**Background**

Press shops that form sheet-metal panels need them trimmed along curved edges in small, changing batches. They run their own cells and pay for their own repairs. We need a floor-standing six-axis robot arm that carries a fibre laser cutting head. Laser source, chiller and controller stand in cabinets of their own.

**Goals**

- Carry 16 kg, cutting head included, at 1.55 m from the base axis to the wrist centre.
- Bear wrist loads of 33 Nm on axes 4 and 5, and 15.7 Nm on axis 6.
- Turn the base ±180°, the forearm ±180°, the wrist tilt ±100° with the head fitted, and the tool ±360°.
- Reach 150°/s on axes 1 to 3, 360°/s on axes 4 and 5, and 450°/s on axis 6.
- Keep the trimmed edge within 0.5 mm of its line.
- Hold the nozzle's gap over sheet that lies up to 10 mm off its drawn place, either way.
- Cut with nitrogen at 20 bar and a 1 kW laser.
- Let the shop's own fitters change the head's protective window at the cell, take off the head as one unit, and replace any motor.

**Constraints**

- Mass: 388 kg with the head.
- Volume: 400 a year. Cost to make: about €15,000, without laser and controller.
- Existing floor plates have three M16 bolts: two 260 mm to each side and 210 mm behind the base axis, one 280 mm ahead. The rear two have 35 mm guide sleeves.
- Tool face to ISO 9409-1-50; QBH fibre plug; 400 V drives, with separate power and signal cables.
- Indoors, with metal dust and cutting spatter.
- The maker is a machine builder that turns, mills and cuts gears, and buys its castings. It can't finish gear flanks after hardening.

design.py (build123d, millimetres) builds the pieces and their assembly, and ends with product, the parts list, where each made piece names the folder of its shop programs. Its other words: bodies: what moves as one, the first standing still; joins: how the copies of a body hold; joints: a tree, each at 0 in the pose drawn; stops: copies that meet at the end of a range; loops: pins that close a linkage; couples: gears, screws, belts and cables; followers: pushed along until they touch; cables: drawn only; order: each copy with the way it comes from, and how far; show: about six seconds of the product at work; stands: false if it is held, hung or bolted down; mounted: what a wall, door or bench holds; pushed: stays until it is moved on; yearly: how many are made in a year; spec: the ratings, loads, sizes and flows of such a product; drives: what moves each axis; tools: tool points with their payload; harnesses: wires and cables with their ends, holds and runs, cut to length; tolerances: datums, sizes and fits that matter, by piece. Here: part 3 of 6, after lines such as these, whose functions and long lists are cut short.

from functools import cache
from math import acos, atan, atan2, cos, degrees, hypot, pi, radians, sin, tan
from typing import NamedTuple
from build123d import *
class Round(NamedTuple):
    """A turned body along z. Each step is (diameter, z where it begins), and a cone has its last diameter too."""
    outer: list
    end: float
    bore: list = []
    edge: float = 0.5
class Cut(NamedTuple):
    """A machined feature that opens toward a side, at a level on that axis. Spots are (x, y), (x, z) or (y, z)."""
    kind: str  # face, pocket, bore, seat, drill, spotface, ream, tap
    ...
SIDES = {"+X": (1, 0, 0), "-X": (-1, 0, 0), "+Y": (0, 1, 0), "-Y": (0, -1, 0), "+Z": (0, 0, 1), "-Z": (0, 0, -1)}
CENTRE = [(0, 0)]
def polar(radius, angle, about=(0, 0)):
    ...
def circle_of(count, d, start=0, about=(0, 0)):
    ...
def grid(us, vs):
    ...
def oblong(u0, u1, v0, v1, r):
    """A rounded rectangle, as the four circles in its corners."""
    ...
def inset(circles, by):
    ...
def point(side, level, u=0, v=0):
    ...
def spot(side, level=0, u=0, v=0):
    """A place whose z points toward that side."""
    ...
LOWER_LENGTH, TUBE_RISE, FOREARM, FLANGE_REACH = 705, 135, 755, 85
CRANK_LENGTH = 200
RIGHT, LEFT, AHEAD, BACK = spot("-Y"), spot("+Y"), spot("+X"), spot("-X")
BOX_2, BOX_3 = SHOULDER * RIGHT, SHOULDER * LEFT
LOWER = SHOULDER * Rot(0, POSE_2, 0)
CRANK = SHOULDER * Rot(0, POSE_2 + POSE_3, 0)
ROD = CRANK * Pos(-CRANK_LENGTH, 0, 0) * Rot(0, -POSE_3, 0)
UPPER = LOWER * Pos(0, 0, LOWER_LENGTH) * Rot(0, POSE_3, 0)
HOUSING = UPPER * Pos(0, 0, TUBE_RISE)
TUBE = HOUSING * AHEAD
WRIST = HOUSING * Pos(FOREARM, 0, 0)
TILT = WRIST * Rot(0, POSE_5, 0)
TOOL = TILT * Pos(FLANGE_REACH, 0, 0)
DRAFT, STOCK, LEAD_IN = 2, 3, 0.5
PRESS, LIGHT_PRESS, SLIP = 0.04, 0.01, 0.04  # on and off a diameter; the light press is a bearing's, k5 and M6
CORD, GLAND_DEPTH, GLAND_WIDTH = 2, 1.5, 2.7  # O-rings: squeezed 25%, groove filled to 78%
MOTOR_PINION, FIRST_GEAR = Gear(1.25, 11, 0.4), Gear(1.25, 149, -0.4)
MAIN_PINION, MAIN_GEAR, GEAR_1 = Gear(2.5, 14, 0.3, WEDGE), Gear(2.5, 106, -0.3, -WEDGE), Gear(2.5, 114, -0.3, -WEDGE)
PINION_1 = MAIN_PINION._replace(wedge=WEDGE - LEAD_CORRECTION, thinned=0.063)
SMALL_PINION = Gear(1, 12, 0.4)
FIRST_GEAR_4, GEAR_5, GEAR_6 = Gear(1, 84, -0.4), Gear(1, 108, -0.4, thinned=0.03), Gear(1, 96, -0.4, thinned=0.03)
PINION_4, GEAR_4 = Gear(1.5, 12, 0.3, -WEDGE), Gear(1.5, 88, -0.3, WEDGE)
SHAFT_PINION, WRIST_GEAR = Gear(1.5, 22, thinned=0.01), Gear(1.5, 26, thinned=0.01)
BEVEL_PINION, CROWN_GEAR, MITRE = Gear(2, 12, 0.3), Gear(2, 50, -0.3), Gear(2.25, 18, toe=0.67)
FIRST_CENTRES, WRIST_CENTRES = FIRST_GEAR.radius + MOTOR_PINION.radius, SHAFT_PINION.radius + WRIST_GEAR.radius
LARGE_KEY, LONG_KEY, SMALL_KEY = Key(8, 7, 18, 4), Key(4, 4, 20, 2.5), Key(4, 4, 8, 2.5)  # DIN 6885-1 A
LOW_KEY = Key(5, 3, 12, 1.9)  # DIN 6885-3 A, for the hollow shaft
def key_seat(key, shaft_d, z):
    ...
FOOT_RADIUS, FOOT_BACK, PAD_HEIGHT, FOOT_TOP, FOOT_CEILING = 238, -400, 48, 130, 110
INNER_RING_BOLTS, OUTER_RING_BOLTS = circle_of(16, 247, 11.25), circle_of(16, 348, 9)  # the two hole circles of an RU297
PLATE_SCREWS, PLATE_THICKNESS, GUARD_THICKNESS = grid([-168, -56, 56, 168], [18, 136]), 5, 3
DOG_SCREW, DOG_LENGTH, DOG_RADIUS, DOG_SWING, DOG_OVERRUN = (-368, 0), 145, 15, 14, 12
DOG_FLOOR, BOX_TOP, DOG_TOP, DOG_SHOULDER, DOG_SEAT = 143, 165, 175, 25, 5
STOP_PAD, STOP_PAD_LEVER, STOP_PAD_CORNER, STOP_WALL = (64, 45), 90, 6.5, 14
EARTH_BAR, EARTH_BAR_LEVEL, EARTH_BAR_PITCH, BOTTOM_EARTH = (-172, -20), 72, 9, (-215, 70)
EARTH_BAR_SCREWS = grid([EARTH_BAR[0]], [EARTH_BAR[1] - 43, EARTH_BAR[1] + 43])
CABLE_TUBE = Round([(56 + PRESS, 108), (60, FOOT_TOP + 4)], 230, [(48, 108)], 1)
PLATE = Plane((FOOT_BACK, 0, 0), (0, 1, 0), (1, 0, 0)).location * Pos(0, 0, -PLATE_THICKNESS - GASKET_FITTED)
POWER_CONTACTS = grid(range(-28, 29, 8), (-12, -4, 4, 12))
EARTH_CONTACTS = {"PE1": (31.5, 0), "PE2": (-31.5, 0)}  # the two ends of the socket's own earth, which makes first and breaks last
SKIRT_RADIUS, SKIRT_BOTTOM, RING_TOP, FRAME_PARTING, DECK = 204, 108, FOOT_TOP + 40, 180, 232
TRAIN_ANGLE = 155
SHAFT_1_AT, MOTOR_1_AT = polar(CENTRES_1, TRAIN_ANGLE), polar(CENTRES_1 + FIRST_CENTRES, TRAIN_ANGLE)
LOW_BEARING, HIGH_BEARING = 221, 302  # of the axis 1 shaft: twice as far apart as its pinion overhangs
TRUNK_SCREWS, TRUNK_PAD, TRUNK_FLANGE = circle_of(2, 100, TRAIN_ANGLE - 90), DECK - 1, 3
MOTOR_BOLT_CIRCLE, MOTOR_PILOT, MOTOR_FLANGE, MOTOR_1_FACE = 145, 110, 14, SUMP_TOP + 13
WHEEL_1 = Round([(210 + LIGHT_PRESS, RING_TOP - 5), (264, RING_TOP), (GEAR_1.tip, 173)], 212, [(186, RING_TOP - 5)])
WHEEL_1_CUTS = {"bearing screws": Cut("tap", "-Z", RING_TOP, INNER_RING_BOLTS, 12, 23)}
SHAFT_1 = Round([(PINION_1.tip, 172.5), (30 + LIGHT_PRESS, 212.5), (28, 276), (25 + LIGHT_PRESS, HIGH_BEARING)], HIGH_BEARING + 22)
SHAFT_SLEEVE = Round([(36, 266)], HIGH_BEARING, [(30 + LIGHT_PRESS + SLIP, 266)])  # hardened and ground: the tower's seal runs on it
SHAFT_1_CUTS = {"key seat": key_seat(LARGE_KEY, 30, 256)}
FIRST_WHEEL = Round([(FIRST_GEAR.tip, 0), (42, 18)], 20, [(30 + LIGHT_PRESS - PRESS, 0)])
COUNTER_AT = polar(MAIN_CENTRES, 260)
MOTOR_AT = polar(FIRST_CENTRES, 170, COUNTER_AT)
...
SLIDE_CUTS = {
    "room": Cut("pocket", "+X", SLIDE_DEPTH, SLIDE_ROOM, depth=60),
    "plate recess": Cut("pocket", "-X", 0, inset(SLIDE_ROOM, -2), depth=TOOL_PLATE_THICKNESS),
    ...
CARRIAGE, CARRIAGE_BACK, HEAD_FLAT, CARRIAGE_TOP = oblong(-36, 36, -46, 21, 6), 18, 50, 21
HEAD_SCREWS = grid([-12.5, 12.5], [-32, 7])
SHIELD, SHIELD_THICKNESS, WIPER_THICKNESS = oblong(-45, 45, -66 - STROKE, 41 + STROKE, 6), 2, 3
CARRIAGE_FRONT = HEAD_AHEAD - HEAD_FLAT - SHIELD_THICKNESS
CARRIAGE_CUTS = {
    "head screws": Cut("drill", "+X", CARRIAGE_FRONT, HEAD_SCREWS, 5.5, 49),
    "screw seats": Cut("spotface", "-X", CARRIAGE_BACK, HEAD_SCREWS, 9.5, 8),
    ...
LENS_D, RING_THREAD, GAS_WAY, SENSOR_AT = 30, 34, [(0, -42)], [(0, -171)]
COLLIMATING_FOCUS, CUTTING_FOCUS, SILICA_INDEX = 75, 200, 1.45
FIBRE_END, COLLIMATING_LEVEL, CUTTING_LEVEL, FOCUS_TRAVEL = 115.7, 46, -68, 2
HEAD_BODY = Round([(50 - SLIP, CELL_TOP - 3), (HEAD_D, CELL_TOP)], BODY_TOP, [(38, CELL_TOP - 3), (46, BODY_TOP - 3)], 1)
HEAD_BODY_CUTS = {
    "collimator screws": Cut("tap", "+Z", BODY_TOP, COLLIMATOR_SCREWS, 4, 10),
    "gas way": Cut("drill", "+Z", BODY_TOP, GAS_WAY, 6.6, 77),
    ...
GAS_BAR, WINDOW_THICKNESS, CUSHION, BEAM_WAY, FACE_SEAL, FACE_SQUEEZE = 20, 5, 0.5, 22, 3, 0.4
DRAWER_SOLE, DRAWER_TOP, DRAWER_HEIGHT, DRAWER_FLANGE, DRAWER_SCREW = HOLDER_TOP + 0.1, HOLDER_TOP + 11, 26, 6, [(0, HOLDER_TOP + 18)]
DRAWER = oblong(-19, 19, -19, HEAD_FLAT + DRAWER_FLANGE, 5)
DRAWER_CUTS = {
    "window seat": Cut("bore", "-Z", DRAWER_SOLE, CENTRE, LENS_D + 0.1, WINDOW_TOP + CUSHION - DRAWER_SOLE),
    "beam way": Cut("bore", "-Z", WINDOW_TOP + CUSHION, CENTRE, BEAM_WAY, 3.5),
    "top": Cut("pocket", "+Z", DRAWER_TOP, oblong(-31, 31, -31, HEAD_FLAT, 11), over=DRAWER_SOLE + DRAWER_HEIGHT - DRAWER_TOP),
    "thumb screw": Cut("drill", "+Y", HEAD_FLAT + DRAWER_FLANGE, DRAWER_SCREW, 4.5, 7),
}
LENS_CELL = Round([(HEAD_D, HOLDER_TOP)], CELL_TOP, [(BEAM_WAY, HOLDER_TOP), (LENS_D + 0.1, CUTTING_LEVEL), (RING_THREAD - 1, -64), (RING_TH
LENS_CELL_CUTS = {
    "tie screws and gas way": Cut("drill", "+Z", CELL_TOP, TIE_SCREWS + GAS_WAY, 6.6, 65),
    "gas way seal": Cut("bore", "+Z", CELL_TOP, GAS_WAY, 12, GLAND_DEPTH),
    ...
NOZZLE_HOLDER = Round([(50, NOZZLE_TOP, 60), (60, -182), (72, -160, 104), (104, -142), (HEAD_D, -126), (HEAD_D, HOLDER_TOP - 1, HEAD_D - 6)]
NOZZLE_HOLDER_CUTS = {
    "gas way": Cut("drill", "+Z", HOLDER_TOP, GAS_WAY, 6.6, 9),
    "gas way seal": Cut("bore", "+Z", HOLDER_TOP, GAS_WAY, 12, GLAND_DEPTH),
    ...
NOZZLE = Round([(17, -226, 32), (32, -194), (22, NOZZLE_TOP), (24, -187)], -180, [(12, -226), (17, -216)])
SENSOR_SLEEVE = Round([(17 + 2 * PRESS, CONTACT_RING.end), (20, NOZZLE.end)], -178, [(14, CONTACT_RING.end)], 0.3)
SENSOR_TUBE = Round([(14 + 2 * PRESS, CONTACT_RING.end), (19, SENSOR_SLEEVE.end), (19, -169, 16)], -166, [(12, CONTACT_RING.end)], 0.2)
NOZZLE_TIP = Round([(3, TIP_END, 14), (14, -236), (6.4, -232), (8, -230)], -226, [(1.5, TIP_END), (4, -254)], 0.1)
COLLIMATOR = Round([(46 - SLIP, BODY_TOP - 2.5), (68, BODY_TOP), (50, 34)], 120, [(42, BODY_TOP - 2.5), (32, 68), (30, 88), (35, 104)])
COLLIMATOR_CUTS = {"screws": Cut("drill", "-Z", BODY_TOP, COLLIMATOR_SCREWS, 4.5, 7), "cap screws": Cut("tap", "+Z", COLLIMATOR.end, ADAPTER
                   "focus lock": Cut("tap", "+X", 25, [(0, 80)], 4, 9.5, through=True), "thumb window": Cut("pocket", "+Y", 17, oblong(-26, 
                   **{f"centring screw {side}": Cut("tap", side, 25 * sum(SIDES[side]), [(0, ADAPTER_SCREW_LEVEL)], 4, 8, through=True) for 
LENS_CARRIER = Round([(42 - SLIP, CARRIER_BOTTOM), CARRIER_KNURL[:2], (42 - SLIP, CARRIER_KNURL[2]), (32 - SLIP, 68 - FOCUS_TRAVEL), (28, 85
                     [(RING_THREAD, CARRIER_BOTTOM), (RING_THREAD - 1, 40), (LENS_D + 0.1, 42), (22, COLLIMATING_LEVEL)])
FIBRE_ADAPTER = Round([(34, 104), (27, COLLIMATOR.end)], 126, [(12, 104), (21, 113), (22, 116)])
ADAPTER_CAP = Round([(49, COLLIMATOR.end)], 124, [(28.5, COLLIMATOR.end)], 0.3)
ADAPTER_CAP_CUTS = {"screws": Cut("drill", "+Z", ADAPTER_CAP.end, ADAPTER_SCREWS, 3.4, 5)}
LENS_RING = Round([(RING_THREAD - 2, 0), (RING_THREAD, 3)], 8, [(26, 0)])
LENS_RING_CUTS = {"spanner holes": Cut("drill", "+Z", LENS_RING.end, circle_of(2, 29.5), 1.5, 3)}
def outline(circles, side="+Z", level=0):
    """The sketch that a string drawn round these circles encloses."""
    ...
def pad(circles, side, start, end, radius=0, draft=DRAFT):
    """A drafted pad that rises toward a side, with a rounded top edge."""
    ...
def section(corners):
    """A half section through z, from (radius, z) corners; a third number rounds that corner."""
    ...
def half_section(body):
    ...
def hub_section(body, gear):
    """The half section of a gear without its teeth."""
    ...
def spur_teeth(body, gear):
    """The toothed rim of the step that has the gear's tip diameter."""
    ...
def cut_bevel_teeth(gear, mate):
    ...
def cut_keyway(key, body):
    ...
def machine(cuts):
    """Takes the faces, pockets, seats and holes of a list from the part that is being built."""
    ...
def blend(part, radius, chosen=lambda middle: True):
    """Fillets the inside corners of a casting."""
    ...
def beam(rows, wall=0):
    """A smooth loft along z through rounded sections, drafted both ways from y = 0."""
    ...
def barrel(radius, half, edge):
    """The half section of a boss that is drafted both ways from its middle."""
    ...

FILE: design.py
@cache
def cable_hood_outside():
    with BuildPart() as part:
        add(pad(HOOD, "-Y", STOCK - ARM_HALF, HOOD_CROWN, 22))
        for x, z in HOOD_SCREWS:
            add(pad([(x, z, 7), (x + 24, z, 12)], "-Y", -ARM_HALF - HOOD_LUG - 2, HOOD_CROWN - 1, draft=-DRAFT), mode=Mode.SUBTRACT)
    return part.part


@cache
def cable_hood_room():
    with BuildPart() as part:
        add(pad(inset(HOOD, HOOD_WALL), "-Y", STOCK - ARM_HALF, HOOD_CROWN + HOOD_WALL, 22 - HOOD_WALL))
        for x, z in HOOD_SCREWS:
            add(pad([(x, z, 7 + HOOD_WALL), (x + 24, z, 12 + HOOD_WALL)], "-Y", STOCK - ARM_HALF, HOOD_CROWN, draft=-DRAFT), mode=Mode.SUBTRACT)
    return part.part


def make_cable_hood():
    with BuildPart() as part:
        add(cable_hood_outside())
        add(cable_hood_room(), mode=Mode.SUBTRACT)
        machine(HOOD_CUTS)
    return part.part


BUFFER, BUFFER_HEIGHT, BUFFER_GRIP = oblong(-32, 32, -32, 32, 6), 30, 18


def make_buffer():
    with BuildPart() as part:
        add(pad(BUFFER, "+Z", 0, BUFFER_HEIGHT, 3, draft=3))
        revolve(half_section(Round([(9, 0, 9.4), (16, BUFFER_GRIP, 17)], BUFFER_HEIGHT)), Axis.Z, mode=Mode.SUBTRACT)
    return part.part


CRANK_PARTING = 82


@cache
def crank_casting():
    web = [(0, 0, 58), (-CRANK_LENGTH, 0, 35), (*HORN, 30)]
    with BuildPart() as part:
        add(pad(web, "+Y", CRANK_PARTING, 93, 5))
        add(pad(web, "-Y", CRANK_PARTING, 66, 5))
        add(pad([(0, 0, 52)], "+Y", CRANK_PARTING, 96 + STOCK))
        add(pad([(0, 0, 48)], "-Y", CRANK_PARTING, 42 - STOCK))
        add(pad([(-CRANK_LENGTH, 0, 29)], "-Y", CRANK_PARTING, PIN_BOSS - STOCK))
        add(pad([(*HORN, 19)], "-Y", CRANK_PARTING, -20, 4))
        blend(part, 5)
    return part.part


def make_crank():
    with BuildPart() as part:
        add(crank_casting())
        machine(CRANK_CUTS)
    return part.part


@cache
def tie_rod_casting():
    with BuildPart() as part:
        add(beam(ROD_ROWS))
        for x, z in ROD_EYES:
            revolve(Pos(x, 0, z) * LEFT * barrel(ROD_EYE, ROD_HALF + STOCK, 4), Axis((x, 0, z), (0, 1, 0)))
    return part.part


def make_tie_rod():
    with BuildPart() as part:
        add(tie_rod_casting())
        machine(ROD_CUTS)
    return part.part


# ---------------------------------------------------------------- upper arm


def crowned(x, half, low, high, radius, crown):
    """A rounded section across x, drafted both ways from z = 0."""
    lean = tan(radians(1.2))
    with BuildSketch() as sketch:
        Polygon((half, 0), (half - high * lean, high), (high * lean - half, high), (-half, 0), (-half - low * lean, low), (half + low * lean, low), align=None)
        fillet([v for v in sketch.vertices() if v.Y < -1], radius)
        fillet([v for v in sketch.vertices() if v.Y > 1], crown)
    return Plane.YZ.offset(x) * sketch.face()


@cache
def arm_housing_outside():
    with BuildPart() as part:
        loft([crowned(HOUSING_BACK - STOCK, 104, -82, 117, 38, 60), crowned(-52, 104, -82, 117, 38, 60)], ruled=True)
        loft([crowned(-52, 104, -82, 117, 38, 60), crowned(-42, 102, -81, 114, 38, 60), crowned(-34, 96, -79, 106, 38, 60), crowned(-28, 84, -76, 88, 38, 58)])
        loft([crowned(-28, 84, -76, 88, 38, 58), crowned(-22, 60, -60, 60, 38, 48)], ruled=True)
        add(pad([(0, 0, BARREL_RADIUS)], "+X", -60, HOUSING_FRONT + STOCK + 1, 9, draft=0))
        with BuildPart():
            extrude(outline(EAR, "+Y"), 110, both=True)
            extrude(crowned(-100, 98, -200, 24, 14, 20), 260, mode=Mode.INTERSECT)
            with BuildSketch(Plane.YZ):
                Polygon((-62, -40), (-66, -200), (66, -200), (62, -40), align=None)
            extrude(amount=200, both=True, mode=Mode.SUBTRACT)
        with BuildPart():
            extrude(outline(LUG, "+Y"), 110, both=True)
            with BuildSketch(Plane.YZ):
                Polygon((22, -60), (25, -180), (67, -180), (70, -60), align=None)
            extrude(amount=300, dir=(-1, 0, 0), mode=Mode.INTERSECT)
        blend(part, 6, lambda middle: middle.Z > 40)
        for circles, half in ((EAR_PAD, 103), (EAR_LEDGE, 101)):
            with BuildPart():
                for way in (-1, 1):
                    extrude(outline(circles, "+Y", way * 85), 25, dir=(0, way, 0))
                extrude(crowned(-100, half, -200, 24, 14, 12), 260, mode=Mode.INTERSECT)
        for (y, z, r), angles in HOUSING_RIBS:
            for angle in angles:
                loft([outline([(*polar(r - sunk, angle, (y, z)), 7)], "+X", x) for x, sunk in ((HOUSING_BACK - STOCK, 5), (-52, 7.8))])
    return part.part


@cache
def arm_housing_room():
    with BuildPart() as part:
        for circles in (oblong(-76, 76, -54, 80, 34), [(0, 0, 68)], [(*COUNTER_4_AT, 46)]):
            extrude(outline(circles, "+X", CHAMBER_FLOOR), CHAMBER_FLOOR - HOUSING_BACK + STOCK, dir=(-1, 0, 0))
        revolve(AHEAD * section([(0, -60), (50, -60), (50, -26), (69, -14), (69, 76), (56, 88), (56, HOUSING_FRONT + STOCK), (0, HOUSING_FRONT + STOCK)]), Axis.X)
    return part.part


def make_arm_housing():
    with BuildPart() as part:
        add(arm_housing_outside())
        add(arm_housing_room(), mode=Mode.SUBTRACT)
        machine(HOUSING_CUTS)
    return part.part


def make_motor_plate():
    with BuildPart() as part:
        extrude(outline(GEAR_HOUSING, "+X", PLATE_BACK), HOUSING_BACK - PLATE_BACK)
        machine(MOTOR_PLATE_CUTS)
    return part.part


@cache
def motor_sleeve_outside():
    with BuildPart() as part:
        add(pad(GEAR_HOUSING, "-X", PLATE_BACK + STOCK, SLEEVE_BACK - STOCK, draft=3))
        for (y, z, r), angles in SLEEVE_RIBS:
            for angle in angles:
                loft([outline([(*polar(r - sunk, angle, (y, z)), 4.5)], "+X", x) for x, sunk in ((PLATE_BACK + STOCK, 3.5), (SLEEVE_BACK + 20, 9.5))])
    return part.part


@cache
def motor_sleeve_room():
    with BuildPart() as part:
        add(pad(inset(GEAR_HOUSING, SLEEVE_WALL), "-X", PLATE_BACK + STOCK, SLEEVE_BACK - STOCK, draft=3))
        for spots, level, length in ((SLEEVE_SCREWS, PLATE_BACK - SLEEVE_LUG, SLEEVE_LUG + STOCK), (LID_SCREWS, SLEEVE_BACK - STOCK, 14 + STOCK)):
            for y, z in spots:
                extrude(outline([(y, z, 7), (1.25 * y, 1.25 * z, 10)], "+X", level), length, mode=Mode.SUBTRACT)
        for at in INLET_SCREWS:
            extrude(outline([(*at, 7)], "+Y", -89), 12, dir=(0, -1, 0), mode=Mode.SUBTRACT)
        extrude(outline(SLEEVE_WINDOW, "+Y", -76), 26, dir=(0, -1, 0))
    return part.part


def make_motor_sleeve():
    with BuildPart() as part:
        add(motor_sleeve_outside())
        add(motor_sleeve_room(), mode=Mode.SUBTRACT)
        machine(SLEEVE_CUTS)
    return part.part


@cache
def motor_lid_outside():
    return pad(inset(GEAR_HOUSING, 5), "-X", SLEEVE_BACK + STOCK, LID_BACK, 18)


@cache
def motor_lid_room():
    with BuildPart() as part:
        add(pad(inset(GEAR_HOUSING, 12), "-X", SLEEVE_BACK + STOCK, LID_BACK + SLEEVE_WALL, 13))
        for y, z in LID_SCREWS:
            add(pad([(y, z, 9), (*polar(5, degrees(atan2(z, y)), (y, z)), 7)], "-X", SLEEVE_BACK + STOCK, LID_BACK + 2, draft=-DRAFT), mode=Mode.SUBTRACT)
    return part.part


def make_motor_lid():
    with BuildPart() as part:
        add(motor_lid_outside())
        add(motor_lid_room(), mode=Mode.SUBTRACT)
        machine(LID_CUTS)
    return part.part


def make_cable_inlet():
    with BuildPart() as part:
        add(pad(oblong(INLET_BACK, INLET_FRONT, INLET_BOTTOM, -16, 10), "-Y", -72, INLET_OUT, 8, draft=0))
        add(pad(oblong(INLET_BACK + 3, INLET_FRONT - 3, INLET_BOTTOM + 3, -34, 4), "-Y", -75, INLET_OUT + 3, 2, draft=0), mode=Mode.SUBTRACT)
        add(motor_sleeve_outside(), mode=Mode.SUBTRACT)
        machine({"mouth": Cut("bore", "+X", INLET_FRONT, [INLET_MOUTH], 26, 4), "screws": Cut("bore", "-Y", INLET_OUT, INLET_SCREWS, 4.5, 40),
                 "screw seats": Cut("bore", "-Y", INLET_OUT, INLET_SCREWS, 8.5, 28)})
    return part.part

# ---------------------------------------------------------------- wrist


@cache
def wrist_fork_outside():
    cheek = FORK_HALF + STOCK
    with BuildPart() as part:
        revolve(AHEAD * section([(0, WRIST_JOINT - 9), (WRIST_RADIUS, WRIST_JOINT - 9), (WRIST_RADIUS, -90), (WRIST_RADIUS - 3.5, 0), (0, 0)]), Axis.X)
        with BuildSketch(Plane.XY.offset(-80)):
            Polygon((WRIST_JOINT - 7.5, 0), (WRIST_JOINT - 5, -80), (10, -80), (10, 80), (WRIST_JOINT - 5, 80), align=None)
        extrude(amount=160, mode=Mode.INTERSECT)
        revolve(LEFT * section([(0, -cheek), (62, -cheek), (65, -FORK_GAP - 4, 60), (66, 0), (65, FORK_GAP + 4, 60), (62, cheek), (0, cheek)]), Axis.Y)
    return part.part


@cache
def wrist_fork_room():
    """The slot in which the tilt housing swings, and the room for the gears behind it."""
    with BuildPart() as part:
        with BuildSketch(Plane.XZ):
            Polygon((0, 0), polar(110, -TILT_RANGE), (90, -110), (90, 110), polar(110, TILT_RANGE), align=None)
            Circle(TILT_HALF)
        extrude(amount=FORK_GAP, both=True)
        for angle in (-TILT_RANGE, TILT_RANGE):
            extrude(Rot(0, angle, 0) * outline(oblong(-FORK_GAP, FORK_GAP, -FORK_GAP, FORK_GAP, 33), "+X"), 120)
        add(pad(inset(GEAR_ROOM, STOCK - 1), "+X", WRIST_JOINT - 9, GEAR_ROOM_FLOOR - STOCK + 1, 3))
    return part.part


def make_wrist_fork():
    with BuildPart() as part:
        add(wrist_fork_outside())
        add(wrist_fork_room(), mode=Mode.SUBTRACT)
        machine(FORK_CUTS)
    return part.part


def make_bearing_retainer():
    with BuildPart() as part:
        with BuildSketch():
            add(outline(inset(GEAR_ROOM, 0.5)))
            for d, spots in {28: WRIST_SHAFTS, 24: CENTRE, 4.5: RETAINER_SCREWS}.items():
                with Locations(*spots):
                    Circle(d / 2, mode=Mode.SUBTRACT)
        extrude(amount=2)
    return part.part


def make_presser_ring():
    with BuildPart() as part:
        with BuildSketch():
            Circle(36.5)
            Circle(27, mode=Mode.SUBTRACT)
            with Locations(*PRESSER_SCREWS):
                Circle(1.6, mode=Mode.SUBTRACT)
        extrude(amount=2)
    return part.part


@cache
def tilt_housing_casting():
    with BuildPart() as part:
        revolve(LEFT * barrel(30, TILT_HALF + STOCK, 2), Axis.Y)
        revolve(AHEAD * section([(0, 0), (28, 0), (31.5, 24), (31.5, NOSE_END + STOCK), (0, NOSE_END + STOCK + 2)]), Axis.X)
    return part.part


def make_tilt_housing():
    with BuildPart() as part:
        add(tilt_housing_casting())
        machine(TILT_CUTS)
    return part.part


# ---------------------------------------------------------------- height slide


def make_tool_plate():
    with BuildPart() as part:
        extrude(outline(TOOL_PLATE, "+X"), TOOL_PLATE_THICKNESS)
        extrude(outline([(0, 0, (TOOL_PILOT - SLIP) / 2)], "+X"), -4)
        chamfer(part.faces().sort_by(Axis.X)[0].edges(), LEAD_IN)
        machine(TOOL_PLATE_CUTS)
    return part.part


def make_slide_box():
    with BuildPart() as part:
        extrude(outline(SLIDE_BOX, "+X"), SLIDE_DEPTH)
        machine(SLIDE_CUTS)
    return part.part


def make_carriage():
    with BuildPart() as part:
        extrude(outline(CARRIAGE, "+X", CARRIAGE_BACK), CARRIAGE_FRONT - CARRIAGE_BACK)
        machine(CARRIAGE_CUTS)
    return part.part


def make_slide_shield():
    with BuildPart() as part:
        with BuildSketch():
            add(outline(SHIELD))
            with Locations(*HEAD_SCREWS):
                Circle(2.75, mode=Mode.SUBTRACT)
        extrude(amount=SHIELD_THICKNESS)
    return part.part


def make_slide_cover():
    with BuildPart() as part:
        with BuildSketch():
            add(outline(SLIDE_COVER))
            with Locations(*SLIDE_COVER_SCREWS):
                Circle(1.7, mode=Mode.SUBTRACT)
        extrude(amount=SHIELD_THICKNESS)
    return part.part


def make_slide_wiper():
    with BuildPart() as part:
        with BuildSketch():
            add(outline(inset(SLIDE_ROOM, -6)))
            add(outline(SLIDE_ROOM), mode=Mode.SUBTRACT)
        extrude(amount=WIPER_THICKNESS)
    return part.part


# ---------------------------------------------------------------- turned pieces and gears


def make_cable_tube():
    with BuildPart() as part:
        revolve(half_section(CABLE_TUBE), Axis.Z)
    return part.part


def make_axis_1_wheel():
    with BuildPart() as part:
        revolve(hub_section(WHEEL_1, GEAR_1), Axis.Z)
        machine(WHEEL_1_CUTS)
        add(spur_teeth(WHEEL_1, GEAR_1), clean=False)
    return part.part


def make_axis_1_shaft():
    with BuildPart() as part:
        revolve(hub_section(SHAFT_1, PINION_1), Axis.Z)
        machine(SHAFT_1_CUTS)
        add(spur_teeth(SHAFT_1, PINION_1), clean=False)
    return part.part


def make_shaft_sleeve():
    with BuildPart() as part:
        revolve(half_section(SHAFT_SLEEVE), Axis.Z)
    return part.part


def make_first_wheel():
    with BuildPart() as part:
        revolve(hub_section(FIRST_WHEEL, FIRST_GEAR), Axis.Z)
        cut_keyway(LARGE_KEY, FIRST_WHEEL)
        add(spur_teeth(FIRST_WHEEL, FIRST_GEAR), clean=False)
    return part.part


def make_counter_shaft():
    with BuildPart() as part:
        revolve(hub_section(COUNTER_SHAFT, MAIN_PINION), Axis.Z)
        machine(COUNTER_SHAFT_CUTS)
        add(spur_teeth(COUNTER_SHAFT, MAIN_PINION), clean=False)
    return part.part


def make_output_shaft():
    with BuildPart() as part:
        revolve(half_section(OUTPUT_SHAFT), Axis.Z)
        machine(OUTPUT_SHAFT_CUTS)
    return part.part


def make_output_wheel():
    with BuildPart() as part:
        revolve(hub_section(OUTPUT_WHEEL, MAIN_GEAR), Axis.Z)
        machine(OUTPUT_WHEEL_CUTS)
        add(spur_teeth(OUTPUT_WHEEL, MAIN_GEAR), clean=False)
    return part.part


def make_rod_pin():
    with BuildPart() as part:
        revolve(half_section(ROD_PIN), Axis.Z)
        machine(ROD_PIN_CUTS)
    return part.part


def make_elbow_pin():
    with BuildPart() as part:
        revolve(half_section(ELBOW_PIN), Axis.Z)
        machine(ELBOW_PIN_CUTS)
    return part.part


def make_pinion_carrier():
    with BuildPart() as part:
        revolve(half_section(PINION_CARRIER), Axis.Z)
    return part.part


def make_arm_tube():
    with BuildPart() as part:
        revolve(half_section(ARM_TUBE), Axis.Z)
        machine(ARM_TUBE_CUTS)
    return part.part


def make_axis_4_wheel():
    with BuildPart() as part:
        revolve(hub_section(WHEEL_4, GEAR_4), Axis.Z)
        machine(WHEEL_4_CUTS)
        add(spur_teeth(WHEEL_4, GEAR_4), clean=False)
    return part.part


def make_axis_4_shaft():
    with BuildPart() as part:
        revolve(hub_section(COUNTER_4, PINION_4), Axis.Z)
        machine(COUNTER_4_CUTS)
        add(spur_teeth(COUNTER_4, PINION_4), clean=False)
    return part.part


def make_axis_4_first_wheel():
    with BuildPart() as part:
        revolve(hub_section(FIRST_WHEEL_4, FIRST_GEAR_4), Axis.Z)
        cut_keyway(SMALL_KEY, FIRST_WHEEL_4)
        add(spur_teeth(FIRST_WHEEL_4, FIRST_GEAR_4), clean=False)
    return part.part


def make_axis_5_wheel():
    with BuildPart() as part:
        revolve(hub_section(WHEEL_5, GEAR_5), Axis.Z)
        cut_keyway(LOW_KEY, WHEEL_5)
        add(spur_teeth(WHEEL_5, GEAR_5), clean=False)
    return part.part


def make_axis_6_wheel():
    with BuildPart() as part:
        revolve(hub_section(WHEEL_6, GEAR_6), Axis.Z)
        cut_keyway(SMALL_KEY, WHEEL_6)
        add(spur_teeth(WHEEL_6, GEAR_6), clean=False)
    return part.part


def make_outer_shaft():
    with BuildPart() as part:
        revolve(half_section(OUTER_SHAFT), Axis.Z)
        machine(OUTER_SHAFT_CUTS)
    return part.part


def make_inner_shaft():
    with BuildPart() as part:
        revolve(half_section(INNER_SHAFT), Axis.Z)
        machine(INNER_SHAFT_CUTS)
    return part.part


def make_axis_5_pinion():
    with BuildPart() as part:
        revolve(hub_section(PINION_5, SHAFT_PINION), Axis.Z)
        cut_keyway(LOW_KEY, PINION_5)
        add(spur_teeth(PINION_5, SHAFT_PINION), clean=False)
    return part.part


def make_axis_6_pinion():
    with BuildPart() as part:
        revolve(hub_section(PINION_6, SHAFT_PINION), Axis.Z)
        cut_keyway(SMALL_KEY, PINION_6)
        add(spur_teeth(PINION_6, SHAFT_PINION), clean=False)
    return part.part


def make_wrist_wheel():
    with BuildPart() as part:
        revolve(hub_section(WRIST_WHEEL, WRIST_GEAR), Axis.Z)
        cut_keyway(LONG_KEY, WRIST_WHEEL)
        add(spur_teeth(WRIST_WHEEL, WRIST_GEAR), clean=False)
    return part.part


def make_wrist_shaft():
    with BuildPart() as part:
        revolve(half_section(WRIST_SHAFT), Axis.Z)
        machine(WRIST_SHAFT_CUTS)
        cut_bevel_teeth(BEVEL_PINION, CROWN_GEAR)
    return part.part


def make_bearing_spacer():
    with BuildPart() as part:
        revolve(half_section(BEARING_SPACER), Axis.Z)
    return part.part


def make_crown_wheel():
    with BuildPart() as part:
        revolve(half_section(CROWN_WHEEL), Axis.Z)
        machine(CROWN_WHEEL_CUTS)
        cut_bevel_teeth(CROWN_GEAR, BEVEL_PINION)
    return part.part


def make_mesh_spacer():
    with BuildPart() as part:
        revolve(half_section(MESH_SPACER), Axis.Z)
        machine(MESH_SPACER_CUTS)
    return part.part


def make_trunnion():
    with BuildPart() as part:
        revolve(half_section(TRUNNION), Axis.Z)
        machine(TRUNNION_CUTS)
    return part.part


def make_idler_shaft():
    with BuildPart() as part:
        revolve(half_section(IDLER_SHAFT), Axis.Z)
        machine(IDLER_SHAFT_CUTS)
    return part.part


def make_mitre_gear():
    with BuildPart() as part:
        revolve(half_section(MITRE_GEAR), Axis.Z)
        cut_keyway(SMALL_KEY, MITRE_GEAR)
        cut_bevel_teeth(MITRE, MITRE)
    return part.part


def make_tool_flange():
    with BuildPart() as part:
        revolve(half_section(TOOL_FLANGE), Axis.Z)
        machine(TOOL_FLANGE_CUTS)
    return part.part


def make_nose_cap():
    with BuildPart() as part:
        revolve(half_section(NOSE_CAP), Axis.Z)
        machine(NOSE_CAP_CUTS)
    return part.part


def make_side_cover():
    with BuildPart() as part:
        revolve(half_section(SIDE_COVER), Axis.Z)
        machine(SIDE_COVER_CUTS)
    return part.part


def make_head_body():
    with BuildPart() as part:
        revolve(half_section(HEAD_BODY), Axis.Z)
        machine(HEAD_BODY_CUTS)
    return part.part


def make_lens_cell():
    with BuildPart() as part:
        revolve(half_section(LENS_CELL), Axis.Z)
        machine(LENS_CELL_CUTS)
    return part.part


def make_nozzle_holder():
    with BuildPart() as part:
        revolve(half_section(NOZZLE_HOLDER), Axis.Z)
        machine(NOZZLE_HOLDER_CUTS)
    return part.part


def make_nozzle():
    with BuildPart() as part:
        revolve(half_section(NOZZLE), Axis.Z)
    return part.part


def make_sensor_sleeve():
    with BuildPart() as part:
        revolve(half_section(SENSOR_SLEEVE), Axis.Z)
    return part.part


def make_sensor_tube():
    with BuildPart() as part:
        revolve(half_section(SENSOR_TUBE), Axis.Z)
    return part.part


def make_nozzle_tip():
    with BuildPart() as part:
        revolve(half_section(NOZZLE_TIP), Axis.Z)
    return part.part


def make_collimator():
    with BuildPart() as part:
        revolve(half_section(COLLIMATOR), Axis.Z)
        machine(COLLIMATOR_CUTS)
    return part.part


def make_fibre_adapter():
    with BuildPart() as part:
        revolve(half_section(FIBRE_ADAPTER), Axis.Z)
    return part.part


def make_adapter_cap():
    with BuildPart() as part:
        revolve(half_section(ADAPTER_CAP), Axis.Z)
        machine(ADAPTER_CAP_CUTS)
    return part.part


def make_lens_carrier():
    with BuildPart() as part:
        revolve(half_section(LENS_CARRIER), Axis.Z)
    return part.part


def make_window_drawer():
    with BuildPart() as part:
        extrude(outline(DRAWER, "+Z", DRAWER_SOLE), DRAWER_HEIGHT)
        machine(DRAWER_CUTS)
    return part.part


def make_lens_ring():
    with BuildPart() as part:
        revolve(half_section(LENS_RING), Axis.Z)
        machine(LENS_RING_CUTS)
    return part.part


# ---------------------------------------------------------------- bought parts

BEARINGS = {  # name, bore, outside, width, grams
    "RU297": ("crossed roller bearing", 210, 380, 40, 21300), "CRBH3510": ("crossed roller bearing with one-piece rings,", 35, 60, 10, 130),
    "32918": ("taper roller bearing", 90, 125, 23, 830), "32916": ("taper roller bearing", 80, 110, 20, 550),
    "32007": ("taper roller bearing", 35, 62, 18, 230), "30204": ("taper roller bearing", 20, 47, 15.25, 125),
    "33206": ("taper roller bearing", 30, 62, 25, 350), "33205": ("taper roller bearing", 25, 52, 22, 220),
    "22205": ("sealed spherical roller bearing BS2-2205, the wide", 25, 52, 23, 230), "7005": ("angular contact ball bearing", 25, 47, 12, 80),
    "61916": ("sealed ball bearing with C3 clearance,", 80, 110, 16, 380), "61906": ("sealed ball bearing", 30, 47, 9, 50),
    "61902": ("ball bearing", 15, 28, 7, 16), "6004": ("sealed ball bearing", 20, 42, 12, 68), "6002": ("ball bearing", 15, 32, 9, 30), "6001": ("ball bearing", 12, 28, 8, 21),
}
SEPARABLE = ("32918", "32916", "30204")  # cup and cone part in the side gearboxes; the other taper roller bearings go in whole, and are drawn so
SEALS = {"Main seal": (340, 380, 16), "Cable tube seal": (60, 75, 8), "Output seal": (90, 110, 10), "Elbow seal": (45, 62, 7), "Tube seal": (110, 130, 12),
         "Outer shaft seal": (22, 35, 7), "Inner shaft seal": (12, 16, 3), "Tilt seal": (40, 52, 5), "Flange seal": (35, 47, 5), "Tower seal": (36, 52, 7)}
CLIPS = {"Trunk clip": 26, "Arm clip": 17, "Motor cable clip": 16, "Battery strap": 26, "Line clip": 17, "Sensor clip": 2}
SCREW_HEADS = {3: (5.5, 2.5), 4: (7, 3), 5: (8.5, 4), 6: (10, 5), 8: (13, 6), 10: (16, 8), 12: (18, 10)}  # ISO 4762: head, key
MOTOR_LENGTH, MOTOR_SOCKETS, MOTOR_MOUTH, WRIST_MOTOR_FLANGE = 216, grid([-86], [-20, 20]), 150, 8
WRIST_SOCKETS = {"power": (10, 7.4, 5.3, 9.5), "resolver": (-10, 6.9, 3.9, 6.5)}  # Mini-Fit 2 x 3 and Micro-Fit 2 x 4


def hex_socket(across, z0, z1):
    with BuildSketch(Plane.XY.offset(z0)) as sketch:
        RegularPolygon(across / 2, 6, major_radius=False)
    return Solid.extrude(sketch.sketch.face(), (0, 0, z1 - z0))


@cache
def make_screw(standard, d, length):
    head, key = SCREW_HEADS[d]
    tip = [(0, -length), (d / 2 - 0.5, -length), (d / 2, 0.5 - length), (d / 2, 0)]
    top = {"ISO4762": [(head / 2, 0), (head / 2, 0.9 * d), (head / 2 - 0.1 * d, d), (0, d)], "ISO4026": [(0, 0)],
           "ISO7380": [(0.95 * d, 0), (0.95 * d, 0.1 * d), (0.8 * d, 0.32 * d), (0.45 * d, 0.55 * d), (0, 0.55 * d)]}[standard]
    with BuildPart() as part:
        revolve(section(tip + top), Axis.Z)
        add(hex_socket(key if standard == "ISO4762" else d / 2, top[-1][1] - 0.5 * d, top[-1][1]), mode=Mode.SUBTRACT)
    return part.part


@cache
def make_ring(size, outer):
    _, bore, outside, width, _ = BEARINGS[size]
    at = lambda share: (bore + share * (outside - bore)) / 2
    back, lip, gap = (at(1), at(0.6), 0.03) if outer else (at(0), at(0.42), -0.03)
    if size in SEPARABLE:  # the cone, with its rollers, lifts out of the cup toward +z
        race, far_lip = [(0.62, 0.1), (0.84, 0.9)], at(0.86) if outer else lip
    else:
        race, far_lip = [(0.5, 0.1), (0.5, 0.35), (0.64, 0.5), (0.5, 0.65), (0.5, 0.9)], lip
    with BuildPart() as part:
        revolve(section([(back, 0), (lip, 0), (lip, 0.1 * width), *[(at(share) + gap, along * width) for share, along in race], (far_lip, 0.9 * width), (far_lip, width), (back, width)]), Axis.Z)
        if size == "RU297":
            machine({"holes": Cut("bore", "-Z", 0, OUTER_RING_BOLTS if outer else INNER_RING_BOLTS, 14, width)})
            if outer:
                machine({"seats": Cut("bore", "-Z", 0, OUTER_RING_BOLTS, 20, 13)})
    return part.part


@cache
def make_seal(name):
    shaft, outside, width = SEALS[name]
    a, b = shaft / 2, (outside + max(2 * PRESS, outside / 1000)) / 2  # oversize to ISO 6194
    wall = min(1.5, (b - a) / 4)
    with BuildPart() as part:
        revolve(section([(a + 0.6, 0), (b, 0), (b, width), (b - wall, width), (b - wall, wall), (a + wall + 0.5, wall), (a + wall + 0.5, 0.8 * width), (a, 0.8 * width), (a, 0.6 * width)]), Axis.Z)
    return part.part


def make_end_cap(d, width):
    return make_plain(Round([(d + 0.3, 0)], width, [(0, 0), (d - 4, 2)]))  # rubber over a steel cup, oversize to ISO 6194


def make_plain(body):
    with BuildPart() as part:
        revolve(half_section(body), Axis.Z)
    return part.part


@cache
def make_key(key):
    with BuildPart() as part:
        extrude(outline(key_seat(key, 0, 0).spots, "+X", -key.depth), key.height)
    return part.part


def make_o_ring(d):
    """At its free size, in the middle of a gland under the face at z = 0."""
    with BuildPart() as part:
        with Locations((0, 0, -GLAND_DEPTH / 2)):
            Torus((d + CORD) / 2, CORD / 2)
    return part.part


def make_face_seal():
    """At its free height, under the window at z = 0. Its lips open toward the gas."""
    heel, lip = (LENS_D + 0.1) / 2 + PRESS, 12.2
    with BuildPart() as part:
        revolve(section([(heel, 0), (lip, 0), (lip, -0.5), (heel - 0.8, -0.5), (heel - 0.8, 1 - FACE_SEAL), (lip, 0.5 - FACE_SEAL), (lip, -FACE_SEAL), (lip + 0.6, -FACE_SEAL), (heel, 0.5 - FACE_SEAL)]), Axis.Z)
    return part.part


def make_locknut(d, outside, width):
    with BuildPart() as part:
        revolve(half_section(Round([(outside, 0), (outside, width - 2, outside - 6)], width, [(d, 0)])), Axis.Z)
        with PolarLocations(outside / 2, 4):
            Box(4, 4, 3 * width, mode=Mode.SUBTRACT)
    return part.part


def make_oil_plug(d, length):
    with BuildPart() as part:
        revolve(half_section(Round([(d, -length), (d + 5, 0)], 3)), Axis.Z)
        add(hex_socket(d / 2, -2, 3), mode=Mode.SUBTRACT)
    return part.part


def make_lifting_eye():
    with BuildPart() as part:
        revolve(half_section(Round([(16, -27), (35, 0, 26)], 12)), Axis.Z)
        with Locations((0, 0, 32)):
            Torus(24.5, 7, rotation=(0, 90, 0))
    return part.part


def make_shoulder_screw():
    with BuildPart() as part:
        revolve(half_section(Round([(12, -18), (16 - SLIP, 0), (24, DOG_SHOULDER)], DOG_SHOULDER + 11)), Axis.Z)
        add(hex_socket(8, DOG_SHOULDER + 5, DOG_SHOULDER + 11), mode=Mode.SUBTRACT)
    return part.part


def make_tie(d):
    with BuildPart() as part:
        revolve(half_section(Round([(d + 2.6, -2.4)], 2.4, [(d, -2.4)], 0)), Axis.Z)
        with Locations((d / 2 + 3, 0, 0)):
            Box(5, 6, 7)
    return part.part


def clip_centre(name):
    return Pos(CLIPS[name] / 2 + 10, 0, CLIPS[name] / 2 + 2.5)

@cache
def make_clip(name):
    d = CLIPS[name]
    with BuildPart() as part:
        with Locations((-7, 0, 0)):
            Box(d / 2 + 17, 14, 1.5, align=(Align.MIN, Align.CENTER, Align.MIN))
        Hole(3.3)
        with Locations(clip_centre(name) * RIGHT):
            Cylinder(d / 2 + 2.3, 16)
            Cylinder(d / 2, 16, mode=Mode.SUBTRACT)
    return part.part


def make_main_stator():
    with BuildPart() as part:
        extrude(outline(oblong(-65, 65, -65, 65, 10)), MOTOR_FLANGE)
        with BuildSketch(Plane.XY.offset(MOTOR_FLANGE)) as body:
            Rectangle(126, 126)
            chamfer(body.vertices(), 35)
            fillet(body.vertices(), 22)
        extrude(amount=160)
        add(pad([(0, 0, 63)], "+Z", 172, MOTOR_LENGTH, 14, draft=3))
        extrude(outline([(0, 0, (MOTOR_PILOT - SLIP) / 2)]), -4)
        extrude(outline(oblong(-102, -50, -37, 37, 12), "+Z", MOTOR_MOUTH + 18), 26)
        with Locations(*[(*at, MOTOR_MOUTH + 9) for at in MOTOR_SOCKETS]):
            Cylinder(12, 18)
        revolve(half_section(Round([(24.1, -4), (64, 20)], 160, edge=0)), Axis.Z, mode=Mode.SUBTRACT)
        machine({"screws": Cut("bore", "+Z", MOTOR_FLANGE, circle_of(4, MOTOR_BOLT_CIRCLE, 45), 9, MOTOR_FLANGE)})
    return part.part


def make_rotor(body, gear):
    with BuildPart() as part:
        revolve(hub_section(body, gear), Axis.Z)
        add(spur_teeth(body, gear), clean=False)
    return part.part


def make_wrist_stator():
    with BuildPart() as part:
        extrude(outline(oblong(-30, 30, -30, 30, 4)), WRIST_MOTOR_FLANGE)
        with BuildSketch(Plane.XY.offset(WRIST_MOTOR_FLANGE)) as body:
            Rectangle(59, 59)
            chamfer(body.vertices(), 17)
        extrude(amount=WRIST_MOTOR_LENGTH - WRIST_MOTOR_FLANGE)
        extrude(outline([(0, 0, (50 - SLIP) / 2)]), -3)
        revolve(half_section(Round([(14.1, -3), (30, 10)], 100, edge=0)), Axis.Z, mode=Mode.SUBTRACT)
        machine({"screws": Cut("bore", "+Z", WRIST_MOTOR_FLANGE, circle_of(4, 70, 45), 5.5, WRIST_MOTOR_FLANGE),
                 **{name: Cut("pocket", "+Z", WRIST_MOTOR_LENGTH, oblong(-w, w, y - h, y + h, 0.5), depth=depth) for name, (y, w, h, depth) in WRIST_SOCKETS.items()}})
    return part.part


def make_wrist_rotor(axis):
    neck = 12 - PINION_REACH[axis]
    shaft = [(14, neck)] if axis == 4 else [(14, neck), (15 + LIGHT_PRESS, PLATE_BACK - PINION_BEARING - 8), (14, PLATE_BACK - PINION_BEARING + 1)]
    return make_rotor(Round([(SMALL_PINION.tip, -PINION_REACH[axis]), *shaft, (29, 10.1)], 99.9), SMALL_PINION)


LIFT_MOTOR_LENGTH = 62


def make_lift_stator():
    with BuildPart() as part:
        extrude(outline(oblong(-21, 21, -21, 21, 4)), 5)
        revolve(half_section(Round([(30 - SLIP, -2.5), (38, 0), (20, LIFT_MOTOR_LENGTH - 4)], LIFT_MOTOR_LENGTH, [(8.1, -2.5), (20, 8), (0, 50)], 1)), Axis.Z)
        machine({"screws": Cut("bore", "+Z", 5, circle_of(2, 46, 45), 4.5, 5), "shaft": Cut("bore", "+Z", 5, CENTRE, 8.1, 5)})
    return part.part


def make_power_socket():
    with BuildPart() as part:
        extrude(outline(oblong(-47, 47, -22, 22, 4)), -4)
        extrude(outline(oblong(-36, 36, -21, 21, 4)), -28)
        extrude(outline(oblong(-33, 33, -17, 17, 3)), 12)
        machine({"mouth": Cut("pocket", "-Z", -28, oblong(-33, 33, -18, 18, 2), depth=14), "contacts": Cut("bore", "-Z", -14, POWER_CONTACTS, 3, 8),
                 "screws": Cut("bore", "+Z", 0, grid([-41, 41], [-16, 16]), 4.5, 4)})
        with Locations(*[(*at, -19) for at in EARTH_CONTACTS.values()]):
            Box(1.5, 8, 10)
    return part.part


EARTH_TERMINALS = [(EARTH_BAR_PITCH * (k - 3.5), 5) for k in range(8)]


def make_earth_bar():
    with BuildPart() as part:
        extrude(outline(oblong(-5, 5, -50, 50, 1)), 10)
        machine({"screws": Cut("bore", "+Z", 10, [(0, y - EARTH_BAR[1]) for _, y in EARTH_BAR_SCREWS], 5.5, 10), "terminals": Cut("bore", "-X", -5, EARTH_TERMINALS, 3.5, 1)})
        with Locations(*[(0, y, 11) for y, _ in EARTH_TERMINALS]):
            Cylinder(3, 2)
    return part.part


AMPLIFIER_PORTS, AMPLIFIER_TOP, AMPLIFIER_TAIL = (8, 13), 24, -66


def make_amplifier():
    with BuildPart() as part:
        add(pad(AMPLIFIER, "+Z", 0, AMPLIFIER_HEIGHT, 1.5, draft=0))
        add(pad([(*AMPLIFIER_PORTS, 3.15)], "+Y", 0, AMPLIFIER_TOP, draft=0))
        add(pad([(*AMPLIFIER_PORTS, 6)], "-Y", -30, AMPLIFIER_TAIL, 2, draft=0))
        machine({"screws": Cut("bore", "+Z", AMPLIFIER_HEIGHT, AMPLIFIER_SCREWS, 4.5, AMPLIFIER_HEIGHT)})
    return part.part


def make_post(length):
    return make_hex(Round([(6, -9), (12, 0)], length, [(6, length - 12)]), 13, 0, length)


def make_hex(body, across, z0, z1):
    with BuildPart() as part:
        add(hex_socket(across, z0, z1))
        revolve(half_section(body._replace(bore=[])), Axis.Z)
        if body.bore:
            d, z = body.bore[-1]
            extrude(outline([(0, 0, d / 2)], "+Z", z), body.end - z, mode=Mode.SUBTRACT)
    return part.part


def make_lens(focus):
    radius = (SILICA_INDEX - 1) * focus
    crown = 4 + radius - (radius ** 2 - LENS_D ** 2 / 4) ** 0.5
    with BuildPart() as part:
        with BuildSketch(Plane.XZ):
            with BuildLine():
                Polyline((0, crown), (0, 0), (LENS_D / 2, 0), (LENS_D / 2, 4))
                TangentArc((0, crown), (LENS_D / 2, 4), tangent=(1, 0))
            make_face()
        revolve(axis=Axis.Z)
    return part.part


FIBRE_TOP, WATER_LEVEL, RECEIVER_TOP, BAYONET_LEVEL, LOCK_LEVEL, GUARD_D = 196, 168, 150, 138, 145, 26
PLUG_LOCK = Cut("tap", "-X", -21, [(0, LOCK_LEVEL)], 4, 14, through=True)


def make_fibre_receiver():
    """The plug's two pins go down the slots and turn a quarter under the lip; the receiver's contacts then close the laser's interlock loop."""
    with BuildPart() as part:
        revolve(half_section(Round([(22, 118), (42, FIBRE_ADAPTER.end)], RECEIVER_TOP, [(16, 118), (23, BAYONET_LEVEL - 1.6), (16, BAYONET_LEVEL + 1.5)])), Axis.Z)
        with Locations((0, 0, BAYONET_LEVEL)):
            Box(3.4, 22.6, RECEIVER_TOP - BAYONET_LEVEL, align=(Align.CENTER, Align.CENTER, Align.MIN), mode=Mode.SUBTRACT)
        machine({"lock screw": PLUG_LOCK})
    return part.part


def make_fibre_plug():
    with BuildPart() as part:
        revolve(half_section(Round([(16 - SLIP, FIBRE_END), (30, RECEIVER_TOP), (26, 180)], FIBRE_TOP, edge=1)), Axis.Z)
        with Locations((0, 0, BAYONET_LEVEL)):
            Cylinder(1.5, 22, rotation=(0, 90, 0))
        with Locations((0, 0, WATER_LEVEL - 8)):
            with PolarLocations(22, 2, 90):
                Cylinder(5, 16)
            with PolarLocations(22, 3, 90, 270):
                Cylinder(4, 20, rotation=(0, 90, 0))
    return part.part


# ---------------------------------------------------------------- places


def up(place, z):
    return place * Pos(0, 0, z)


def flipped(place, z):
    return up(place, z) * Rot(180, 0, 0)


def opposed(size, place, z):
    """The place of the second taper roller bearing of a pair: it begins at z, and faces the first."""
    return flipped(place, z + BEARINGS[size][3])


def where(place, *at):
    return [round(v, 3) for v in (place * Pos(*at)).position]


def toward(place, way=(0, 0, 1)):
    return [round(v, 6) for v in (place * Pos(*way)).position - place.position]


def meshed(mate_place, mate, place, gear):
    """The place, turned about its z until the gear's teeth lie in the gaps of its mate."""
    def bearing(own, other):
        p = (own.inverse() * up(other, 50)).position
        return degrees(atan2(p.Y, p.X))
    sense = 1 if Vector(toward(mate_place)).dot(Vector(toward(place))) < -0.5 else -1
    return place * Rot(0, 0, bearing(place, mate_place) - (180 + sense * bearing(mate_place, place) * mate.teeth) / gear.teeth)


def on(place, cut, grip=0, hand=1):
    """The places of what goes into a feature's holes, standing grip above them."""
    return [up(place * spot(cut.side, cut.level, u, hand * v), grip) for u, v in cut.spots]


def keyed(*shafts):
    """The place and the shaft of a key for each key seat."""
    return [(place * Pos(cut.level, 0, (cut.spots[0][1] + cut.spots[1][1]) / 2), shaft) for place, cuts, shaft in shafts for name, cut in cuts.items() if "key seat" in name]


def clip_place(place, cut, ring_side):
    return place * Plane(point(cut.side, cut.level, *cut.spots[0]), SIDES[ring_side], SIDES[cut.side]).location


FLOOR = Location()
BOXES = [(BOX_2, 1), (BOX_3, -1)]
OUTPUTS, ELBOWS = [LOWER * RIGHT, CRANK * LEFT], [UPPER * RIGHT, UPPER * LEFT]
MAIN_SHAFTS = [meshed(FLOOR, GEAR_1, Pos(*SHAFT_1_AT), PINION_1)] + [
    meshed(output, MAIN_GEAR, box * Pos(COUNTER_AT[0], hand * COUNTER_AT[1]), MAIN_PINION) for output, (box, hand) in zip(OUTPUTS, BOXES)]
FIRST_WHEELS = [flipped(MAIN_SHAFTS[0], SHAFT_SLEEVE.outer[0][1]), *[up(shaft, COUNTER_SHAFT.outer[3][1]) for shaft in MAIN_SHAFTS[1:]]]
MAIN_STATORS = [Pos(*MOTOR_1_AT, MOTOR_1_FACE) * Rot(0, 0, TRAIN_ANGLE + 90)] + [box * Pos(MOTOR_AT[0], hand * MOTOR_AT[1], MOTOR_FACE) * Rot(0, 0, 90 * hand) for box, hand in BOXES]
MAIN_ROTORS = [meshed(wheel, FIRST_GEAR, stator, MOTOR_PINION) for wheel, stator in zip(FIRST_WHEELS, MAIN_STATORS)]
ROD_PINS = [up(ROD, z) * LEFT for _, z in ROD_EYES]
FLANGE, TRUNNION_PLACE = TILT * AHEAD, TILT * RIGHT
SHAFT_TIMING, IDLER_TIMING = 4, 5  # in teeth: these line up the two drive pinions, so that the wrist slides on
IDLER = meshed(FLANGE, MITRE, TILT * LEFT, MITRE) * Rot(0, 0, 360 * IDLER_TIMING / MITRE.teeth)
CHEEKS, CROWNS = [WRIST * RIGHT, WRIST * LEFT], [up(TRUNNION_PLACE, WRIST_CENTRES), up(IDLER, WRIST_CENTRES)]
BEVEL_SHAFTS = [meshed(crown, CROWN_GEAR, WRIST * spot("-X", 0, *at), BEVEL_PINION) for crown, at in zip(CROWNS, WRIST_SHAFTS)]
BEVEL_SHAFTS[1] *= Rot(0, 0, 360 * SHAFT_TIMING / BEVEL_PINION.teeth)
WRIST_WHEELS = [flipped(BEVEL_SHAFTS[0], WRIST_SHAFT.end), up(BEVEL_SHAFTS[1], -GEAR_ROOM_FLOOR)]
OUTER, INNER = (meshed(wheel, WRIST_GEAR, TUBE, SHAFT_PINION) for wheel in WRIST_WHEELS)
SHAFT_4 = meshed(TUBE, GEAR_4, TUBE * Pos(*COUNTER_4_AT), PINION_4)
WRIST_STATORS = {axis: HOUSING * spot("-X", PLATE_BACK, *at) for axis, at in WRIST_MOTORS.items()}
WRIST_ROTORS = {axis: meshed(shaft, gear, WRIST_STATORS[axis], SMALL_PINION) for axis, shaft, gear in ((4, SHAFT_4, FIRST_GEAR_4), (5, OUTER, GEAR_5), (6, INNER, GEAR_6))}
LIFT = TOOL * Pos(*SCREW_AT, SLIDE_TOP)
INSIDE_PLATE = up(PLATE, PLATE_THICKNESS)
EARTH_PLACE = spot("-Z", EARTH_BAR_LEVEL, *EARTH_BAR)
STOP_PADS = [Pos(*DOG_SCREW, DOG_FLOOR) * Rot(0, 0, way * DOG_SWING) * Pos(STOP_PAD_LEVER, way * (DOG_RADIUS + STOP_PAD[1] / 2)) for way in (-1, 1)]
SLIDE_SIDE = TOOL * spot("-Y", -SLIDE_HALF)
AMPLIFIER_INPUT, AMPLIFIER_PLUG = SLIDE_SIDE * spot("+Y", AMPLIFIER_TOP, *AMPLIFIER_PORTS), SLIDE_SIDE * spot("-Y", AMPLIFIER_TAIL, *AMPLIFIER_PORTS)

BEARING_SEATS = {  # place, what runs in it, what it sits in
    "RU297": [(up(FLOOR, FOOT_TOP), "Foot-1", "Frame-1")],
    "33206": [(up(MAIN_SHAFTS[0], LOW_BEARING), "Axis 1 shaft-1", "Frame-1")],
    "33205": [(up(MAIN_SHAFTS[0], HIGH_BEARING), "Axis 1 shaft-1", "Sump cover-1")],
    "32007": [(up(p, 32), f"Elbow pin-{k}", "Lower arm-1") for k, p in enumerate(ELBOWS, 1)],
    "30204": [(place, f"Counter shaft-{k}", f"{hand} gear {half}-1") for k, hand in enumerate(("Right", "Left"), 1)
              for place, half in ((up(MAIN_SHAFTS[k], COUNTER_BEARINGS[0]), "case"), (opposed("30204", MAIN_SHAFTS[k], COUNTER_BEARINGS[1]), "cover"))],
    "32918": [(up(BOX_2, 112), "Output shaft-1", "Right gear case-1"), (up(BOX_3, 112), "Output shaft-2", "Left gear case-1"), (up(TUBE, 98), "Arm tube-1", "Arm housing-1")],
    "32916": [(opposed("32916", BOX_2, 196), "Output shaft-1", "Right gear cover-1"), (opposed("32916", BOX_3, 196), "Output shaft-2", "Left gear cover-1"),
              (opposed("32916", TUBE, -56), "Arm tube-1", "Arm housing-1")],
    "61916": [(up(BOX_3, 42), "Crank-1", "Lower arm-1")],
    "22205": [(up(p, -11.5), f"Rod pin-{k}", "Tie rod-1") for k, p in enumerate(ROD_PINS, 1)],
    "6004": [(up(TUBE, -74), "Outer shaft-1", "Axis 4 wheel-1"), (up(TUBE, TUBE_END - 12), "Outer shaft-1", "Arm tube-1")],
    "6001": [(up(SHAFT_4, CHAMBER_FLOOR), "Axis 4 shaft-1", "Arm housing-1"), (up(SHAFT_4, -126), "Axis 4 shaft-1", "Motor plate-1"),
             (up(TUBE, -126), "Inner shaft-1", "Motor plate-1"), *[(up(TUBE, FOREARM + GEAR_ROOM_FLOOR + z), "Inner shaft-1", "Wrist fork-1") for z in (0, 8)]],
    "6002": [(up(p, z), f"Wrist shaft-{k}", "Wrist fork-1") for k, p in enumerate(BEVEL_SHAFTS, 1) for z in (56, 79)],
    "CRBH3510": [(up(CHEEKS[0], TILT_BEARING), "Trunnion-1", "Wrist fork-1"), (up(CHEEKS[1], TILT_BEARING), "Idler shaft-1", "Wrist fork-1")],
    "61906": [(up(IDLER, 23), "Idler shaft-1", "Tilt housing-1")],
    "61902": [(TUBE * Pos(*at, PINION_BEARING), f"Axis {k + 4} rotor-1", f"Pinion carrier-{k}") for k, at in enumerate(CARRIED_MOTORS, 1)],
    "7005": [(up(FLANGE, z), "Tool flange-1", "Tilt housing-1") for z in (50, 38)],
}
SEAL_SEATS = {
    "Main seal": [(up(FLOOR, SKIRT_BOTTOM + 1), "Frame-1")],
    "Cable tube seal": [(flipped(FLOOR, TRUNK_PAD - 3), "Frame-1")],
    "Tower seal": [(up(MAIN_SHAFTS[0], HIGH_BEARING - 10), "Sump cover-1")],
    "Output seal": [(up(BOX_2, CASE_HUB + 0.5), "Right gear case-1"), (up(BOX_3, CASE_HUB + 0.5), "Left gear case-1")],
    "Elbow seal": [(up(p, ARM_HALF - SEALS["Elbow seal"][2]), "Lower arm-1") for p in ELBOWS],
    "Tube seal": [(flipped(TUBE, HOUSING_FRONT - 1), "Arm housing-1")],
    "Outer shaft seal": [(flipped(TUBE, -53), "Axis 4 wheel-1"), (up(TUBE, TUBE_END - 20), "Arm tube-1")],
    "Inner shaft seal": [(flipped(TUBE, OUTER_SHAFT.bore[1][1]), "Outer shaft-1")],
    "Tilt seal": [(up(p, FORK_GAP + 0.5), "Wrist fork-1") for p in CHEEKS],
    "Flange seal": [(flipped(FLANGE, 73), "Nose cap-1")],
}
